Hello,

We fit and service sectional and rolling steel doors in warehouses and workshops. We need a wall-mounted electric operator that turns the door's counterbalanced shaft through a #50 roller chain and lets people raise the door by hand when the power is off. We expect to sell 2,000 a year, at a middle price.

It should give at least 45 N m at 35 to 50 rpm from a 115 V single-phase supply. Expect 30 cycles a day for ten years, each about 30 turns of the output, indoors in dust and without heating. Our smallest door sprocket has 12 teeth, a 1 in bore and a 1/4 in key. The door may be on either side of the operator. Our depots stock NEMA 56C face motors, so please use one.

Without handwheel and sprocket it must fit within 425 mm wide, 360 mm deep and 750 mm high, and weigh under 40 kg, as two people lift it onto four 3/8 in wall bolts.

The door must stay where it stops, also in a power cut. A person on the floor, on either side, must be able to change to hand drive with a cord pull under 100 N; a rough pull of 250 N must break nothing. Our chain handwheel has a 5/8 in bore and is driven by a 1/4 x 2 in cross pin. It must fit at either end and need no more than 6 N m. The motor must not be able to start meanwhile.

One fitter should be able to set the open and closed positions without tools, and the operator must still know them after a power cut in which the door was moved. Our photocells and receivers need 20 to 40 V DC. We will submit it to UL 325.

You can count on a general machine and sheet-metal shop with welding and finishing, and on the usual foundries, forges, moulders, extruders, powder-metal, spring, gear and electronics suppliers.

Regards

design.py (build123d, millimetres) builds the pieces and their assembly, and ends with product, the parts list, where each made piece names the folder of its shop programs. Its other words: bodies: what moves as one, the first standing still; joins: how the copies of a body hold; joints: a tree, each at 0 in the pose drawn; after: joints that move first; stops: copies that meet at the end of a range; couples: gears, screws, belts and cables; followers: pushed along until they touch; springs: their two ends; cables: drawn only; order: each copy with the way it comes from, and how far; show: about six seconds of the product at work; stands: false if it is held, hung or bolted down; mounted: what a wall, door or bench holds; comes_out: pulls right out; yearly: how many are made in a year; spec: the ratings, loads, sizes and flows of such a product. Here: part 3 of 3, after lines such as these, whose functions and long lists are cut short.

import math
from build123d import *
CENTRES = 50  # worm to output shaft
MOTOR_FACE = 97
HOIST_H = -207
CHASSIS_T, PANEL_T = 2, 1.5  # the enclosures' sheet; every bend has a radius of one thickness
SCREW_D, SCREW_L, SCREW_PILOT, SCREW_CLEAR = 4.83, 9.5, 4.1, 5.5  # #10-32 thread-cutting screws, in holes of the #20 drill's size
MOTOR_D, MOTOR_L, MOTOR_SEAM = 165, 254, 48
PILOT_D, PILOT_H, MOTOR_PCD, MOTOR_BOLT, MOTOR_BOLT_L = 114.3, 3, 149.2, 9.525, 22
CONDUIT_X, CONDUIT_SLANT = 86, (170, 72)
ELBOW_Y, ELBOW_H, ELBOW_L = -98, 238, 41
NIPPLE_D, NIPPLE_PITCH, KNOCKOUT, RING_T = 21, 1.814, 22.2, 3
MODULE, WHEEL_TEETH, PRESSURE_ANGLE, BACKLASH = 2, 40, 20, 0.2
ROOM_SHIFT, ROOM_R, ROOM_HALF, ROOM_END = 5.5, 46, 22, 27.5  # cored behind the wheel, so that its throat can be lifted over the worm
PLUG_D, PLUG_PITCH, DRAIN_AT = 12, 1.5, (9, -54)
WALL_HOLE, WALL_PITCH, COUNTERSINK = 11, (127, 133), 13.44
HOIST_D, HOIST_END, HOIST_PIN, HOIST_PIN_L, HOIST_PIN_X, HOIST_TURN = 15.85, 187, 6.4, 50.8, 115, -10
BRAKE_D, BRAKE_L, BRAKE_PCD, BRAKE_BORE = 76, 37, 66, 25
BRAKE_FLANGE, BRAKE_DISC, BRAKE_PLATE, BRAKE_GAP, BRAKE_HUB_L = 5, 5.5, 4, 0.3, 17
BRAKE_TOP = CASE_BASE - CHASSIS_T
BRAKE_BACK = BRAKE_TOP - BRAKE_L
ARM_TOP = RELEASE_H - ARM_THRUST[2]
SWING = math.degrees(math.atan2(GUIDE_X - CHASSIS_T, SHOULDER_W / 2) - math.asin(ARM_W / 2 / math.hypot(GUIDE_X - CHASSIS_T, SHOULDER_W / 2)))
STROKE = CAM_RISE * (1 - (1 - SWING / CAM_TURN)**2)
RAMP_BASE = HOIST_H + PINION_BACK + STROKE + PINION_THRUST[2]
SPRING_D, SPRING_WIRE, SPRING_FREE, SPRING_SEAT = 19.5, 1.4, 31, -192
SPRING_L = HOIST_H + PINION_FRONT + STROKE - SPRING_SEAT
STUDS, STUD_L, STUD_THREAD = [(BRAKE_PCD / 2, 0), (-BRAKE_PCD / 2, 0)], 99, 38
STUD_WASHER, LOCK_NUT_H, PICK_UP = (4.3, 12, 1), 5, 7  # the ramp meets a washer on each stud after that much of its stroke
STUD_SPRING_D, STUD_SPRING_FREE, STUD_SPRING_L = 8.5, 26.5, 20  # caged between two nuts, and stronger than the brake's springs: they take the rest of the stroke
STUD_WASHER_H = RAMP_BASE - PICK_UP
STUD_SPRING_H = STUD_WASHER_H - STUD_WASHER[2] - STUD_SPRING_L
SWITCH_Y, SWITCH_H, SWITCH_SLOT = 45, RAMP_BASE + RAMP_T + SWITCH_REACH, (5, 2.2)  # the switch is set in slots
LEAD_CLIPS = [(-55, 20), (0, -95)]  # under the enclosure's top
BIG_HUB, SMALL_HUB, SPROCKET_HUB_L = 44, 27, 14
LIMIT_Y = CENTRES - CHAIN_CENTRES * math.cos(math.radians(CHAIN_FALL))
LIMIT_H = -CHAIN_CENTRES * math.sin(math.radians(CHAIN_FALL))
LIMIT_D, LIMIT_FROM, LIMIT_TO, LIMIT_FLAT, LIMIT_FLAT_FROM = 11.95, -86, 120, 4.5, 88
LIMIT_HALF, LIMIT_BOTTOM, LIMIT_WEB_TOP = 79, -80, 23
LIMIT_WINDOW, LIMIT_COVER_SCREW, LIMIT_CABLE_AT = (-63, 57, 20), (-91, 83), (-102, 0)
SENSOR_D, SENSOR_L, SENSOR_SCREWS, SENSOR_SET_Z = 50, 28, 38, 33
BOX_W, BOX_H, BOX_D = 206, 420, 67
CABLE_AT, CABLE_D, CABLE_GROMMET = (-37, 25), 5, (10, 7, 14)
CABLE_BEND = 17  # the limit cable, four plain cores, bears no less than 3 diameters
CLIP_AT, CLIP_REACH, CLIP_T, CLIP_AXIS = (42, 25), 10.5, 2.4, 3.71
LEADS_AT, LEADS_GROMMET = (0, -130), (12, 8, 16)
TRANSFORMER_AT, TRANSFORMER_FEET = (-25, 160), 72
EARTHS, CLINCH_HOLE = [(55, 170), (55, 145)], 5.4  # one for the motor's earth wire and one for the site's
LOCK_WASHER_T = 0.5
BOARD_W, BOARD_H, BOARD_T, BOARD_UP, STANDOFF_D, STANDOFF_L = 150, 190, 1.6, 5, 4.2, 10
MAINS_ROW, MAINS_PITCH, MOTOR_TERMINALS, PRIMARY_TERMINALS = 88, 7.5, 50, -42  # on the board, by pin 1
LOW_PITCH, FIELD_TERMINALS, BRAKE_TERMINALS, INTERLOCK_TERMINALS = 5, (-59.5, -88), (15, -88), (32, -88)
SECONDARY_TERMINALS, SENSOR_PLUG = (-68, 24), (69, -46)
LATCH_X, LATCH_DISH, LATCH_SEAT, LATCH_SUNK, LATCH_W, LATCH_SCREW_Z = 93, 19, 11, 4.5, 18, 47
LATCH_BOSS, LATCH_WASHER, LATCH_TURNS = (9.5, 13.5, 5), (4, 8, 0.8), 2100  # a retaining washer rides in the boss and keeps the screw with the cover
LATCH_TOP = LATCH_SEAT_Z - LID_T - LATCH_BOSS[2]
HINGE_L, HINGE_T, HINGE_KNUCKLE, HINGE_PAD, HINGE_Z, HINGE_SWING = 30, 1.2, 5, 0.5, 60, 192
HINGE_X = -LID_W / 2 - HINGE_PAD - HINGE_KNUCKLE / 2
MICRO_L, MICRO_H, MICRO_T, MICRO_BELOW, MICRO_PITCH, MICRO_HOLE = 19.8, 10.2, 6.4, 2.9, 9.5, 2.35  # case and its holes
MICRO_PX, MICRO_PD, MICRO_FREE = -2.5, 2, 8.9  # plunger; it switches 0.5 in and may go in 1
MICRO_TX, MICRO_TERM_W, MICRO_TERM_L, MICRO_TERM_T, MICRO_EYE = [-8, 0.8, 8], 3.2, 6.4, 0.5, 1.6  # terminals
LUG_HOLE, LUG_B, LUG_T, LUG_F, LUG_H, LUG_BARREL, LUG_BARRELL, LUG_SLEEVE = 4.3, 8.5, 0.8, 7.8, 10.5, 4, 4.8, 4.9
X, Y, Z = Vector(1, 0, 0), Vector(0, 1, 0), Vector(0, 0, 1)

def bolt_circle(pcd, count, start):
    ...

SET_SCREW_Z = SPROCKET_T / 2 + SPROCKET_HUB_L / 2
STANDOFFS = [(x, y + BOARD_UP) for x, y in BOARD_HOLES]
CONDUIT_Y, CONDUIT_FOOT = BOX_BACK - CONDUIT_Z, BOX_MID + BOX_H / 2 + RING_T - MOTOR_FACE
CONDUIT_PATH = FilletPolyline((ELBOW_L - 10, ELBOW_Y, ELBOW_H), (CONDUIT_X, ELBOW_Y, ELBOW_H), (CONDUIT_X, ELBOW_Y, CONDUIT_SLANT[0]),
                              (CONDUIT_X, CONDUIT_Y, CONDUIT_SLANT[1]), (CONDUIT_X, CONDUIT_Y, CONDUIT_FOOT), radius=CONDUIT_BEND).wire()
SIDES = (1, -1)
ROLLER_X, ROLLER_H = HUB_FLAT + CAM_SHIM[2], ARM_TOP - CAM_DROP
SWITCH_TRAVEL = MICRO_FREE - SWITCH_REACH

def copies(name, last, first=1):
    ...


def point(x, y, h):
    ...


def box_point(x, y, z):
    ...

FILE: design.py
def made(folder, material, finish):
    return {"folder": folder, "material": material, "finish": finish}


def bought(name, material="steel", finish="zinc steel", **more):
    return {"bought": name, "material": material, "finish": finish, **more}


def thread(male, d, pitch, start, stop):
    return {"male": male, "d": d, "pitch": pitch, "from": list(start), "to": list(stop)}

def locking_screw(kind, d, pitch, length, plain=0):
    return bought(f"{kind}, M{d} x {length}, with a patch of thread lock", threads=[thread(True, d, pitch, Z * -plain, Z * -length)])


def put(names, way=None, travel=60, **more):
    names = [names] if isinstance(names, str) else names
    return {"put": names, **({"from": list(way), "travel": travel} if way else {}), **more}


def group(name, *steps):
    return {"group": name, "steps": list(steps)}


def bearing(k):
    return [f"Bearing outer ring-{k}", f"Bearing inner ring-{k}"]


def cable(d, colour, *points):
    """A cable that runs smoothly through points."""
    ps = [Vector(p) for p in points]
    ways = [(b - a).normalized() for a, b in zip(ps, ps[1:])]
    return {"d": d, "finish": f"{colour} plastic", "through": [["frame", list(p), list((u + v).normalized())] for p, u, v in zip(ps, ways[:1] + ways, ways + ways[-1:])]}


def limit_cable():
    """From the board's plug, up the box's side, and in a loop down into the sensor's socket."""
    up, forward = CABLE_AT[0] - (CABLE_GROMMET[1] - CABLE_D) / 2, CABLE_AT[1]
    out, socket = BOX_W / 2 + CABLE_BEND - 3, (CHASSIS_T - LIMIT_HALF + SENSOR_L - 9, LIMIT_Y)
    corners = [box_point(SENSOR_PLUG[0], up, STANDOFF_L + BOARD_T + 5), box_point(SENSOR_PLUG[0] + 10, up, forward), box_point(out, up, forward),
               *[box_point(BOX_W / 2 + CLIP_AXIS, CLIP_AT[0] + y, CLIP_AT[1] - CLIP_REACH) for y in (-15, 15)],
               point(out + 3, *LIMIT_CABLE_AT), point(30, *LIMIT_CABLE_AT), point(*socket, 36), point(*socket, LIMIT_H + SENSOR_D / 2 + 6)]
    path = FilletPolyline(*map(Vector, corners), radius=CABLE_BEND).wire()
    spots = [(edge, u) for edge in path.order_edges() for u in ((0,) if edge.geom_type == GeomType.LINE else (0, 0.25, 0.5, 0.75))] + [(path, 1)]
    return {"d": CABLE_D, "finish": "light grey plastic", "through": [["frame", list(line @ u), list(line % u)] for line, u in spots]}


def terminal(x, y, out_x, out_y):
    """The last two points of a wire that goes into a terminal on the board."""
    return [box_point(x + out_x * reach, y + BOARD_UP + out_y * reach, STANDOFF_L + BOARD_T + 4) for reach in (14, 1)]


def through_conduit(k):
    aside = Vector(1, 0, 1) * 2.6 * math.cos(1.26 * k) + Y * 3 * math.sin(1.26 * k)
    run = [Vector(0, ELBOW_FACE + 18, ELBOW_H), Vector(0, ELBOW_Y + 3, ELBOW_H), *(CONDUIT_PATH @ (u / 12) for u in range(13)), Vector(CONDUIT_X, CONDUIT_Y, CONDUIT_FOOT - 14)]
    return [point(*(p + aside + Z * MOTOR_FACE)) for p in run]


def through_clip(k, clip):
    (x, y), (across, up) = LEAD_CLIPS[clip], bolt_circle(3, 4, 45)[k]
    return [point(x + across, y + along, BRAKE_TOP - CLIP_AXIS + up) for along in (14, 6, -6)]


def down_to_box(k):
    """A lead from the front clip, clear of the release arm, and through the grommet."""
    x, y = bolt_circle(3, 4, 45)[k]
    return [*through_clip(k, 1), *[box_point(LEADS_AT[0] + x, LEADS_AT[1] + y + up, z + y) for up, z in ((112, -9), (20, -12))], *[box_point(LEADS_AT[0] + x, LEADS_AT[1] + y, z) for z in (-5, 6)]]


def transformer_lead(x):
    return [box_point(TRANSFORMER_AT[0] + x, TRANSFORMER_AT[1] - reach, PANEL_T + 30) for reach in (25, 38)]


SHEET, IRON = "galvanised steel DX51D", "cast iron"
MOTOR = "motor 0.5 hp, 115 V, 370 W, 1725 rpm, NEMA 56C, capacitor start, with thermal protector"
BRAKE = "spring-applied brake 2 N m, 24 V 15 W, bore 17, with two release studs"  # the stock 76 x 37 size; bore and studs are to order
SENSOR = "limit sensor, geared multi-turn absolute encoder, RS-485, 5 V, hollow shaft 12"
INTERLOCK = "subminiature microswitch 20 x 10 x 6.4, 5 A 250 V, solder"
LUG = "crimp ring terminal M4, blue, 1.5-2.5 mm2"
HINGE = "cranked butt hinge 30, steel"
HOIST_BEARING_NAME = "flanged ball bearing 5/8 x 1-3/8 in"
PLUG_THREAD = [thread(True, PLUG_D, PLUG_PITCH, Z * 0, Z * -9)]
SHEET_THREAD = [thread(True, SCREW_D, -0.79, Z * 0, Z * -SCREW_L)]
ELBOW_FACE = -MOTOR_D / 2 - 1

product = {
    "name": "Gearhead hoist operator for commercial overhead doors",
    "yearly": 2000,
    "pieces": {
        "Reducer case": made("reducer_case", IRON, "grey paint"),
        "Output cover": made("output_cover", IRON, "grey paint"),
        "Motor flange": made("motor_flange", IRON, "grey paint"),
        "Worm shaft": made("worm_shaft", "case-hardening steel 16MnCr5", "steel"),
        "Output shaft": made("output_shaft", "steel C45", "steel"),
        "Wall bracket": made("wall_bracket", "mild steel S235", "zinc steel"),
        "Brake enclosure": made("brake_enclosure", SHEET, "zinc steel"),
        "Left wall": made("left_wall", SHEET, "zinc steel"),
        "Brake cover": made("brake_cover", SHEET, "zinc steel"),
        "Hoist shaft": made("hoist_shaft", "steel C45", "zinc steel"),
        "Bevel pinion": made("bevel_pinion", "sintered steel", "grey steel"),
        "Bevel gear": made("bevel_gear", "sintered steel", "grey steel"),
        "Release bracket": made("release_bracket", SHEET, "zinc steel"),
        "Release arm": made("release_arm", "structural steel S355", "zinc steel"),
        "Release hub": made("release_hub", "mild steel S235", "zinc steel"),
        "Release ramp": made("release_ramp", "zinc", "zinc"),
        "Release spring": made("release_spring", "spring steel", "steel"),
        "Stud spring": made("stud_spring", "spring steel", "steel"),
        "Limit enclosure": made("limit_enclosure", SHEET, "zinc steel"),
        "Limit shaft": made("limit_shaft", "free-cutting steel 11SMnPb30", "zinc steel"),
        "Electric box": made("electric_box", SHEET, "zinc steel"),
        "Box cover": made("box_cover", "PC-ABS V0", "light grey plastic"),
        "Latch bracket": made("latch_bracket", SHEET, "zinc steel"),
        "Control board": made("control_board", "FR4", "green plastic"),
        "Insulator": made("insulator", "PC V0", "black plastic"),
        "Motor": bought(MOTOR, finish="grey paint", grams=8500, threads=[
            *[thread(False, MOTOR_BOLT, 1.5875, (x, y, 0), (x, y, 16)) for x, y in bolt_circle(MOTOR_PCD, 4, 45)],
            thread(False, NIPPLE_D, NIPPLE_PITCH, (0, ELBOW_FACE, ELBOW_H), (0, ELBOW_FACE + 16, ELBOW_H))]),
        "Motor shaft": bought(MOTOR, finish="steel", grams=2300),
        "Motor bolt": bought("hex bolt 3/8-16 x 7/8, grade 5", threads=[thread(True, MOTOR_BOLT, 1.5875, Z * 0, Z * -MOTOR_BOLT_L)]),
        "Worm wheel": bought("throated worm wheel, centrifugally cast CuSn12, module 2, 40 teeth, one start right hand, 50 centres, bore 35 with keyway", "phosphor bronze", "bronze"),
        "Brake body": bought(BRAKE, grams=620), "Brake armature": bought(BRAKE, threads=[
            thread(True, 4, 0.7, (x, y, STUD_L), (x, y, STUD_L - STUD_THREAD)) for x, y in STUDS]),
        "Brake rotor": bought(BRAKE, finish="black linings", grams=60),
        "Limit sensor": bought(SENSOR, "PBT", "black plastic", grams=70, threads=[thread(False, 4, 0.7, (x, y, 0), (x, y, 10)) for x, y in bolt_circle(SENSOR_SCREWS, 2, 0)]),
        "Sensor hub": bought(SENSOR, "aluminium", "aluminium", threads=[thread(False, 5, 0.8, (0, -13, SENSOR_SET_Z), (0, -LIMIT_D / 2, SENSOR_SET_Z))]),
        "Interlock switch": bought(INTERLOCK, "PBT", "black plastic"), "Switch plunger": bought(INTERLOCK, "PBT", "red plastic"),
        "Switch terminals": bought(INTERLOCK, "brass", "silver-plated"),
        "Transformer": bought("control transformer 115 V to 20 V, 40 VA, with thermal fuse and insulated flying leads", finish="black paint", grams=700),
        "Bearing outer ring": bought("ball bearing 6006, 30 x 55 x 13", finish="steel"), "Bearing inner ring": bought("ball bearing 6006, 30 x 55 x 13", finish="steel"),
        "Lower bearing outer ring": {"bought": "BEARING 6203"}, "Lower bearing inner ring": {"bought": "BEARING 6203"},
        "Hoist bearing": bought(HOIST_BEARING_NAME), "Hoist bearing inner ring": bought(HOIST_BEARING_NAME),
        "Thrust bearing": bought("needle thrust bearing AXK 1528 with two washers, 15 x 28 x 4", finish="steel"),
        "Arm thrust bearing": bought("needle thrust bearing AXK 2542 with two washers, 25 x 42 x 4", finish="steel"),
        "Roller outer ring": {"bought": "BEARING 624"}, "Roller inner ring": {"bought": "BEARING 624"},
        "Limit bush": bought("flanged plain bush 12 x 14 x 9, flange 20, plastic", "PA6", "white plastic"),
        "Shaft seal": bought("rotary shaft seal 30 x 47 x 7, type A, nbr", "rubber NBR", "black rubber"),
        "Lower seal": bought("rotary shaft seal 17 x 30 x 7, type A, nbr", "rubber NBR", "black rubber"),
        "Cover O-ring": {"bought": "ORING 84x2"}, "Flange O-ring": {"bought": "ORING 51x2"},
        "Drain plug": bought("hex head taper plug M12x1.5", threads=PLUG_THREAD), "Breather plug": bought("breather plug M12x1.5, taper", threads=PLUG_THREAD),
        "Output sprocket": bought("sprocket #25, 38 teeth, bore 1 in, keyway 1/4 in", finish="steel", threads=[
            thread(False, 5, 0.8, way * BIG_HUB / 2 - Z * SET_SCREW_Z, way * 25.4 / 2 - Z * SET_SCREW_Z) for way in (X, Y)]),
        "Limit sprocket": bought("sprocket #25, 28 teeth, D-bore 12", finish="steel", threads=[
            thread(False, 5, 0.8, (-SMALL_HUB / 2, 0, SET_SCREW_Z), (-LIMIT_FLAT, 0, SET_SCREW_Z))]),
        "Chain": bought("roller chain #25 (04C-1), 76 pitches", finish="blackened steel"),
        "Wheel key": bought("parallel key DIN6885 A 10 x 8 x 36", finish="steel"), "Brake key": bought("parallel key DIN6885 A 5 x 5 x 14", finish="steel"),
        "Sprocket key": bought("parallel key 1/4 x 1/4 x 5/8 in", finish="steel"),
        "Wheel circlip": bought("shaft circlip DIN 471 35 x 1.5", "spring steel", "blackened steel", flexible=True),
        "Spring circlip": bought("shaft circlip DIN 471 15 x 1", "spring steel", "blackened steel", flexible=True),
        "Limit E-ring": {"bought": "DIN6799 10"},
        "Roller shim": bought("shim ring 4 x 7 x 1, steel", finish="steel"), "Stud washer": bought("large washer ISO7093 M4, 12 x 1, zinc steel"),
        "Hoist shim pack": bought("five shim rings 16 x 22 x 0.2, steel, DIN 988", finish="steel"),
        "Latch washer": bought("nylon retaining washer for M4, 8 x 0.8", "PA6", "white plastic", threads=[thread(False, 4, 0.7, Z * 0, Z * LATCH_WASHER[2])]),
        "Spring washer": bought("shim ring 15 x 21 x 1, steel, DIN 988", finish="steel"),
        "Gear pin": bought("slotted spring pin ISO 8752 5 x 28", "spring steel", "steel"),
        "Hoist stop pin": bought("slotted spring pin ISO 8752 3 x 24", "spring steel", "steel"),
        "Base pin": bought("slotted spring pin ISO 8752 4 x 12", "spring steel", "steel"),
        "Foot pin": bought("slotted spring pin ISO 8752 10 x 20", "spring steel", "steel"),
        "Handwheel pin": bought("slotted spring pin 1/4 x 2 in", "spring steel"),
        "Cover screw": {"bought": "ISO4762 M6x20"}, "Flange screw": {"bought": "ISO4762 M6x25"}, "Enclosure screw": locking_screw("cap screw ISO 4762", 6, 1, 12),
        "Foot screw": locking_screw("countersunk screw ISO 10642", 6, 1, 16, COUNTERSINK / 2 - 3),
        "Brake screw": locking_screw("hex head screw ISO 4017", 4, 0.7, 50), "Roller screw": locking_screw("cap screw ISO 4762", 4, 0.7, 12), "Release nut": {"bought": "ISO10511 M4"},
        "Switch screw": {"bought": "ISO7045 M2x12"}, "Switch nut": {"bought": "ISO10511 M2"}, "Hinge screw": {"bought": "TAPPING 4.2x9.5"},
        "Set screw": locking_screw("set screw ISO 4026", 5, 0.8, 6), "Sensor screw": locking_screw("pan head screw ISO 7045", 4, 0.7, 10),
        "Latch screw": {"bought": "ISO7045 M4x12"}, "Board screw": {"bought": "ISO7045 M3x6"},
        "Latch nut": {"bought": "CLINCH M4"}, "Standoff": {"bought": "STANDOFF M3x10"},
        "Hinge rivet": {"bought": "RIVET 3x4.4"},  # semi-tubular aluminium, rolled over on the steel leaf
        "Sheet screw": bought("hex washer head thread-cutting screw #10-32 x 3/8, type F", threads=SHEET_THREAD),
        "Earth screw": {"bought": "ISO7045 M4x6"}, "Earth nut": {"bought": "CLINCH M4"},
        "Earth lock washer": bought("toothed lock washer DIN 6798 A 4.3"),
        "Earth lug": bought(LUG, "copper", "tin"), "Earth lug sleeve": bought(LUG, "PVC", "blue plastic"),
        "Cord grommet": bought("nylon snap bushing for a 20 mm hole, bore 14, 2 mm panel", "PA6", "black plastic"),
        "Hole plug": bought("hole plug 13 mm, flat head 16.5, panel 0.8 to 3.2", "PA6", "light grey plastic"),
        "Limit grommet": bought("rubber grommet for a 12 mm hole, 12 x 8, 2 mm panel", "rubber", "black rubber", flexible=True),
        "Cable grommet": bought("rubber grommet for a 10 mm hole, 10 x 7, 1.5 mm panel", "rubber", "black rubber", flexible=True),
        "Leads grommet": bought("rubber grommet for a 12 mm hole, 12 x 8, 1.5 mm panel", "rubber", "black rubber", flexible=True),
        "Cable clip": bought("nylon P-clip 5 mm, 10 wide, for a #10 screw", "PA6", "black plastic"),
        "Hinge fixed leaf": bought(HINGE), "Hinge moving leaf": bought(HINGE),
        "Conduit": bought("flexible steel conduit, 1/2 in", grams=90),
        "Conduit elbow": bought("90 degree squeeze connector for 1/2 in flexible conduit", "zinc", threads=[
            thread(True, NIPPLE_D, NIPPLE_PITCH, Y * (ELBOW_FACE - ELBOW_Y), Y * (ELBOW_FACE - ELBOW_Y + 10))]),
        "Conduit connector": bought("screw-in connector for 1/2 in flexible conduit", "zinc", threads=[thread(True, NIPPLE_D, NIPPLE_PITCH, Z * 0, Z * (PANEL_T + RING_T))]),
        "Conduit nut": bought("conduit lock ring, 1/2 in", threads=[thread(False, NIPPLE_D, NIPPLE_PITCH, Z * 0, Z * RING_T)]),
    },
    "bodies": {
        "frame": ["Reducer case-1"],
        "worm": ["Worm shaft-1", "Motor shaft-1", "Bearing inner ring-3", "Lower bearing inner ring-1", "Brake rotor-1", "Brake key-1", "Spring washer-1", "Spring circlip-1", "Release spring-1"],
        "output": ["Output shaft-1", "Worm wheel-1", "Wheel key-1", "Wheel circlip-1", *copies("Bearing inner ring", 2), "Output sprocket-1", "Sprocket key-1", "Set screw-1", "Set screw-3"],
        "limit": ["Limit shaft-1", "Limit sprocket-1", "Set screw-2", "Set screw-4", "Sensor hub-1", *copies("Limit E-ring", 2)],
        "hoist": ["Hoist shaft-1", "Bevel gear-1", "Gear pin-1", "Set screw-5", *copies("Handwheel pin", 2), *copies("Hoist bearing inner ring", 2), *copies("Hoist shim pack", 2), *copies("Hoist stop pin", 2)],
        "arm": ["Release arm-1", "Release hub-1", *copies("Roller shim", 2), *copies("Roller inner ring", 2), *copies("Roller screw", 2)],
        **{f"roller {k}": [f"Roller outer ring-{k}"] for k in (1, 2)},
        "ramp": ["Release ramp-1", "Thrust bearing-1"],  # the bearing's lower washer turns with the pinion
        "pinion": ["Bevel pinion-1"],
        "armature": ["Brake armature-1", *copies("Release nut", 4), *copies("Stud washer", 4, 3), *copies("Stud spring", 2)],
        **{f"washer {k}": [f"Stud washer-{k}"] for k in (1, 2)},
        "plunger": ["Switch plunger-1"],
        "cover": ["Box cover-1", *copies("Hinge moving leaf", 2), *copies("Hinge rivet", 4)],
        "latch screw": ["Latch screw-1", "Latch washer-1"],
    },
    "joins": [
        *[[f"Shaft seal-{k}", f"Output cover-{k}", "press"] for k in (1, 2)],
        *[[name, "Output shaft-1", "press"] for name in copies("Bearing inner ring", 2)],
        ["Shaft seal-3", "Motor flange-1", "press"], ["Lower seal-1", "Reducer case-1", "press"],
        *[[name, "Reducer case-1", "press"] for name in copies("Base pin", 2) + copies("Foot pin", 2)],
        *[[name, "Wall bracket-1", "press"] for name in copies("Foot pin", 2)],
        ["Bearing inner ring-3", "Worm shaft-1", "press"], ["Lower bearing inner ring-1", "Worm shaft-1", "press"],
        ["Hoist bearing-1", "Brake enclosure-1", "press"], ["Hoist bearing-2", "Left wall-1", "press"],
        ["Left wall-1", "Brake enclosure-1", "weld"],  # spot welds, made in a jig on the base pins' holes and a bar through both bearing seats
        ["Release hub-1", "Release arm-1", "weld"],  # two short fillets between the rollers
        ["Gear pin-1", "Hoist shaft-1", "press"], *[[name, "Hoist shaft-1", "press"] for name in copies("Handwheel pin", 2) + copies("Hoist stop pin", 2)],
        ["Cord grommet-1", "Brake enclosure-1", "snap"], ["Cord grommet-2", "Left wall-1", "snap"], ["Hole plug-1", "Electric box-1", "snap"],
        ["Wheel circlip-1", "Output shaft-1", "snap"], ["Spring circlip-1", "Worm shaft-1", "snap"],
        *[[name, "Electric box-1", "press"] for name in copies("Standoff", len(STANDOFFS)) + copies("Earth nut", 2)],
        ["Latch nut-1", "Latch bracket-1", "press"],
        ["Insulator-1", "Electric box-1", "glue"],  # self-adhesive
        ["Conduit elbow-1", "Conduit-1", "clamp"],
        ["Conduit connector-1", "Conduit-1", "press"],  # it screws into the conduit's helix
    ],
    "joints": [
        {"name": "motor", "type": "hinge", "on": "frame", "moves": "worm", "at": point(0, 0, 0), "axis": list(Z)},
        {"name": "output", "type": "hinge", "on": "frame", "moves": "output", "at": point(0, CENTRES, 0), "axis": list(X)},
        {"name": "limit", "type": "hinge", "on": "frame", "moves": "limit", "at": point(0, LIMIT_Y, LIMIT_H), "axis": list(X)},
        {"name": "hoist", "type": "hinge", "on": "frame", "moves": "hoist", "at": point(0, 0, HOIST_H), "axis": list(X)},
        # A cord from either side pulls the arm, and is hooked on its keeper while the door is hoisted; the spring brings it back.
        {"name": "release", "type": "hinge", "on": "frame", "moves": "arm", "at": point(0, 0, ARM_TOP), "axis": list(Z), "range": [-SWING, SWING]},
        *[{"name": f"roller {k}", "type": "hinge", "on": "arm", "moves": f"roller {k}", "at": point(s * ROLLER_X, 0, ROLLER_H), "axis": list(X)} for k, s in enumerate(SIDES, 1)],
        {"name": "lift", "type": "slide", "on": "frame", "moves": "ramp", "at": point(0, 0, RAMP_BASE), "axis": list(-Z), "range": [0, STROKE]},
        {"name": "engage", "type": "slide", "on": "worm", "moves": "pinion", "at": point(0, 0, RAMP_BASE), "axis": list(-Z), "range": [0, STROKE]},
        *[{"name": f"overtravel {k}", "type": "slide", "on": "frame", "moves": f"washer {k}", "at": point(x, y, STUD_WASHER_H), "axis": list(-Z), "range": [0, STROKE - PICK_UP]}
          for k, (x, y) in enumerate(STUDS, 1)],
        {"name": "brake", "type": "slide", "on": "frame", "moves": "armature", "at": point(0, 0, BRAKE_TOP), "axis": list(-Z), "range": [0, BRAKE_GAP]},
        {"name": "interlock", "type": "slide", "on": "frame", "moves": "plunger", "at": point(MICRO_PX, SWITCH_Y + MICRO_T / 2, SWITCH_H), "axis": list(-Z), "range": [0, SWITCH_TRAVEL]},
        {"name": "cover", "type": "hinge", "on": "frame", "moves": "cover", "at": box_point(HINGE_X, 0, HINGE_Z), "axis": list(-Z), "range": [0, HINGE_SWING], "after": {"latch": LATCH_TURNS}},
        {"name": "latch", "type": "screw", "on": "frame", "moves": "latch screw", "at": box_point(LATCH_X, 0, LATCH_TOP), "axis": list(-Y), "pitch": 0.7, "range": [0, LATCH_TURNS], "comes_out": True},
    ],
    "stops": [
        *[{"joint": "release", "at": s * SWING, "between": ["Release arm-1", "Release bracket-1"]} for s in SIDES],
        {"joint": "cover", "at": HINGE_SWING, "between": ["Hinge moving leaf-1", "Hinge screw-1"]},
    ],
    "couples": [
        {"follows": "output", "drive": "motor", "ratio": 1 / WHEEL_TEETH, "between": ["Worm wheel-1", "Worm shaft-1"]},
        {"follows": "limit", "drive": "output", "between": ["Limit sprocket-1", "Output sprocket-1"], "belt": "Chain-1"},
    ],

    "followers": [
        {"joint": "lift", "between": ["Release ramp-1", "Roller outer ring-1"], "toward": -1},
        {"joint": "engage", "between": ["Bevel pinion-1", "Thrust bearing-1"], "toward": -1},
        *[{"joint": f"overtravel {k}", "between": [f"Stud washer-{k}", "Release ramp-1"], "toward": -1} for k in (1, 2)],
        {"joint": "brake", "between": ["Release nut-1", "Stud washer-1"], "toward": 1},  # while the motor runs, the coil lifts the brake
        {"joint": "interlock", "between": ["Switch plunger-1", "Release ramp-1"], "toward": 1},
    ],
    "springs": [
        {"copy": "Release spring-1", "from": ["worm", point(0, 0, SPRING_SEAT)], "to": ["pinion", point(0, 0, SPRING_SEAT + SPRING_L)]},
        *[{"copy": f"Stud spring-{k}", "from": ["armature", point(x, y, STUD_SPRING_H)], "to": [f"washer {k}", point(x, y, STUD_SPRING_H + STUD_SPRING_L)]} for k, (x, y) in enumerate(STUDS, 1)],
    ],
    "cables": [
        limit_cable(),
        *[cable(2.6, colour, *through_conduit(k), *terminal(MOTOR_TERMINALS - k * MAINS_PITCH, MAINS_ROW, 0, 1)) for k, colour in enumerate(("blue", "white", "red", "black"))],
        cable(2.6, "green", *through_conduit(4), *[box_point(EARTHS[0][0] + LUG_F + x, EARTHS[0][1], PANEL_T + LOCK_WASHER_T + LUG_BARREL / 2) for x in (22, 2)]),
        *[cable(2, "black", *transformer_lead(x), *terminal(PRIMARY_TERMINALS - k * MAINS_PITCH, MAINS_ROW, 0, 1)) for k, x in enumerate((14, 5))],
        *[cable(2, "yellow", *transformer_lead(x), *[box_point(-BOARD_W / 2 - 12 - 3 * k, y, 25) for y in (112 + 3 * k, 50)],
                *terminal(SECONDARY_TERMINALS[0], SECONDARY_TERMINALS[1] - k * LOW_PITCH, -1, 0)) for k, x in enumerate((-5, -14))],
        *[cable(1.6, "black", *[point(1.5 - 3 * k, -BRAKE_D / 2 - y, BRAKE_BACK + 8 + y / 4) for y in (0, 12)], *down_to_box(k),
                *terminal(BRAKE_TERMINALS[0] + k * LOW_PITCH, BRAKE_TERMINALS[1], 0, -1)) for k in (0, 1)],
        *[cable(1.6, "orange", *[point(x + aside, SWITCH_Y + MICRO_T / 2, SWITCH_H + up) for aside, up in ((0, 8), (-1, 18), (-25, 34 - 4 * k))],
                *through_clip(2 + k, 0), point(-48 + 2 * k, -48, BRAKE_TOP - 9), *down_to_box(2 + k),
                *terminal(INTERLOCK_TERMINALS[0] + k * LOW_PITCH, INTERLOCK_TERMINALS[1], 0, -1)) for k, x in enumerate(MICRO_TX[1::-1])],
        *[cable(1.6, "red", *terminal(FIELD_TERMINALS[0] + k * LOW_PITCH, FIELD_TERMINALS[1], 0, -1)[::-1],  # links across STOP and the outer interlock
                *terminal(FIELD_TERMINALS[0] + (k + 1) * LOW_PITCH, FIELD_TERMINALS[1], 0, -1)) for k in (2, 9)],
    ],
    "order": [
        put("Reducer case-1"),
        group("worm", put("Worm shaft-1"), put(bearing(3), Z), put(["Lower bearing outer ring-1", "Lower bearing inner ring-1"], -Z)), put("@worm", Z), put("Lower seal-1", -Z, 120),
        group("flange", put("Motor flange-1"), put("Shaft seal-3", Z), put("Flange O-ring-1", -Z)), put("@flange", Z), put(copies("Flange screw", 4), Z),
        group("wheel", put("Output shaft-1"), put("Wheel key-1", -Z), put("Worm wheel-1", X), put("Wheel circlip-1", X), put(bearing(1), X), put(bearing(2), -X)),
        put("@wheel", path=[[0, ROOM_SHIFT, 0], [13, 0, 0], [5.2, -ROOM_SHIFT, 0], [170, 0, 0]]),
        group("left cover", put("Output cover-2"), put("Shaft seal-2", -X), put("Cover O-ring-2", X)), put("@left cover", -X), put(copies("Cover screw", 12, 7), -X),
        group("right cover", put("Output cover-1"), put("Shaft seal-1", X), put("Cover O-ring-1", -X)), put("@right cover", X), put(copies("Cover screw", 6), X),
        put("Drain plug-1", X), put("Breather plug-1", -X),
        group("wall bracket", put("Wall bracket-1"), put(copies("Foot pin", 2), -Y)), put("@wall bracket", Y), put(copies("Foot screw", 4), Y), put(copies("Base pin", 2), -Z),
        put(["Motor-1", "Motor shaft-1"], Z), put(copies("Motor bolt", 4), -Z, MOTOR_BOLT_L + 1),
        group("enclosure", put("Brake enclosure-1"), put("Left wall-1", -X), put("Cord grommet-1", X), put("Cord grommet-2", -X)),
        put("@enclosure", -Z), put(copies("Enclosure screw", 4), -Z),
        put("Brake key-1", X), put(["Brake body-1", "Brake armature-1", "Brake rotor-1"], -Z),
        group("bracket", put("Release bracket-1"), put(["Interlock switch-1", "Switch plunger-1", "Switch terminals-1"], Y), put(copies("Switch screw", 2), Y), put(copies("Switch nut", 2), -Y)),
        put("@bracket", -Z), put(copies("Brake screw", 3), -Z),
        group("arm", put("Release hub-1"), put("Release arm-1", Z), put("Arm thrust bearing-1", Z),
              *[put([f"{name}-{k}" for name in names], X * s) for k, s in enumerate(SIDES, 1) for names in (["Roller shim"], ["Roller outer ring", "Roller inner ring"], ["Roller screw"])]),
        put("@arm", -Z), put("Release ramp-1", -Z),
        *[put(copies(*names), -Z) for names in (("Release nut", 2), ("Stud washer", 2), ("Stud spring", 2), ("Stud washer", 4, 3), ("Release nut", 4, 3))],
        *[put(name, -Z) for name in ("Thrust bearing-1", "Bevel pinion-1", "Release spring-1", "Spring washer-1", "Spring circlip-1")],
        group("hoist", put("Hoist shaft-1"), put("Gear pin-1", Z.rotate(Axis.X, HOIST_TURN))),
        put(["Hoist bearing-2", "Hoist bearing inner ring-2"], -X), put("Bevel gear-1", -Z), put("@hoist", X), put("Set screw-5", Y.rotate(Axis.X, HOIST_TURN)),
        put(["Hoist bearing-1", "Hoist bearing inner ring-1"], X), put("Hoist shim pack-1", X), put("Hoist shim pack-2", -X),
        put(copies("Hoist stop pin", 2) + copies("Handwheel pin", 2), Z.rotate(Axis.X, HOIST_TURN)),
        put("Limit enclosure-1", -Y), put(copies("Enclosure screw", 8, 5), -Y),
        put(["Limit bush-1", "Limit grommet-1", "Sheet screw-7"], X), put("Limit bush-2", -X),
        put(["Limit sensor-1", "Sensor hub-1"], path=[[10, 0, 0], [0, -80, 0]]), put(copies("Sensor screw", 2), -X),
        put("Limit shaft-1", X), put(copies("Limit E-ring", 2), Z, 20), put("Set screw-4", -Y),
        put("Sprocket key-1", -Z), put("Output sprocket-1", X), put("Set screw-1", Y, 20), put("Set screw-3", path=[[0, 0, -35], [110, 0, 0]]), put("Limit sprocket-1", X), put("Set screw-2", Z),
        put("Chain-1", in_place="wound"),  # closed with a connecting link
        put(copies("Cable clip", 3, 2), -Z), put(copies("Sheet screw", 21, 20), -Z),
        group("latch", put("Latch bracket-1"), put("Latch nut-1", Y)),
        group("box", put("Electric box-1"), put(copies("Standoff", len(STANDOFFS)) + copies("Earth nut", 2), Y), put("Insulator-1", -Y),
              put(["Cable grommet-1", "Hole plug-1"], X), put("Leads grommet-1", -Y)),
        put("@box", -Y), put(copies("Sheet screw", 15, 8), -Y),
        put("Transformer-1", -Y), put(copies("Sheet screw", 19, 18), -Y),
        put(copies("Earth lock washer", 2), -Y), *[put([f"Earth lug-{k}", f"Earth lug sleeve-{k}"], -Y) for k in (1, 2)], put(copies("Earth screw", 2), -Y),
        put("Control board-1", -Y), put(copies("Board screw", len(STANDOFFS)), -Y),
        put("Cable clip-1", X), put("Sheet screw-16", X), put("@latch", X), put("Sheet screw-17", X),
        # The elbow is screwed into the motor first, and the conduit is bent into it
        group("conduit", put("Conduit-1"), put("Conduit elbow-1", -X)), put("@conduit", -Y), put("Conduit nut-1", -Y), put("Conduit connector-1", -Z, 25),
        put("Brake cover-1", -Z, 210), put(copies("Sheet screw", 3), X), put(copies("Sheet screw", 6, 4), -X),
        # The hinges are riveted to the cover on the bench, and screwed to the box with the cover open
        *[step for k in (1, 2) for step in (put([f"Hinge fixed leaf-{k}", f"Hinge moving leaf-{k}"], -X), put(f"Hinge screw-{k}", -X))],
        group("cover", put("Box cover-1"), put("Latch screw-1", -Y), put("Latch washer-1", Y)), put("@cover", -Y), put(copies("Hinge rivet", 4), -X),
    ],
    "show": [
        {"move": {"motor": 7200}, "seconds": 3, "steady": True},
        {"move": {"release": SWING}, "seconds": 0.6},
        {"move": {"motor": 7200 + 1440, "hoist": -720}, "seconds": 2, "steady": True},
        {"move": {"release": 0}, "seconds": 0.4},
    ],
    "spec": {
        "volts": 115, "watts": 620, "size": [374, 321, 667], "grams": 34000,  # watts drawn from the mains
        "work": [{"drive": "motor", "by": "motor", "out": "output", "travel": 360 / WHEEL_TEETH, "newtons": 52700, "rated": 2050}],
        "loads": [{"joint": "output", "newton_metres": 52.7}, {"joint": "hoist", "newton_metres": 6}, {"joint": "release", "newtons": 250},
                  {"on": "Output shaft-1", "newtons": 1720, "way": list(-Z), "at": point(130, CENTRES, 0)}],  # the pull of the door's chain
    },
    "stands": False,
    "mounted": ["Wall bracket-1"],
}
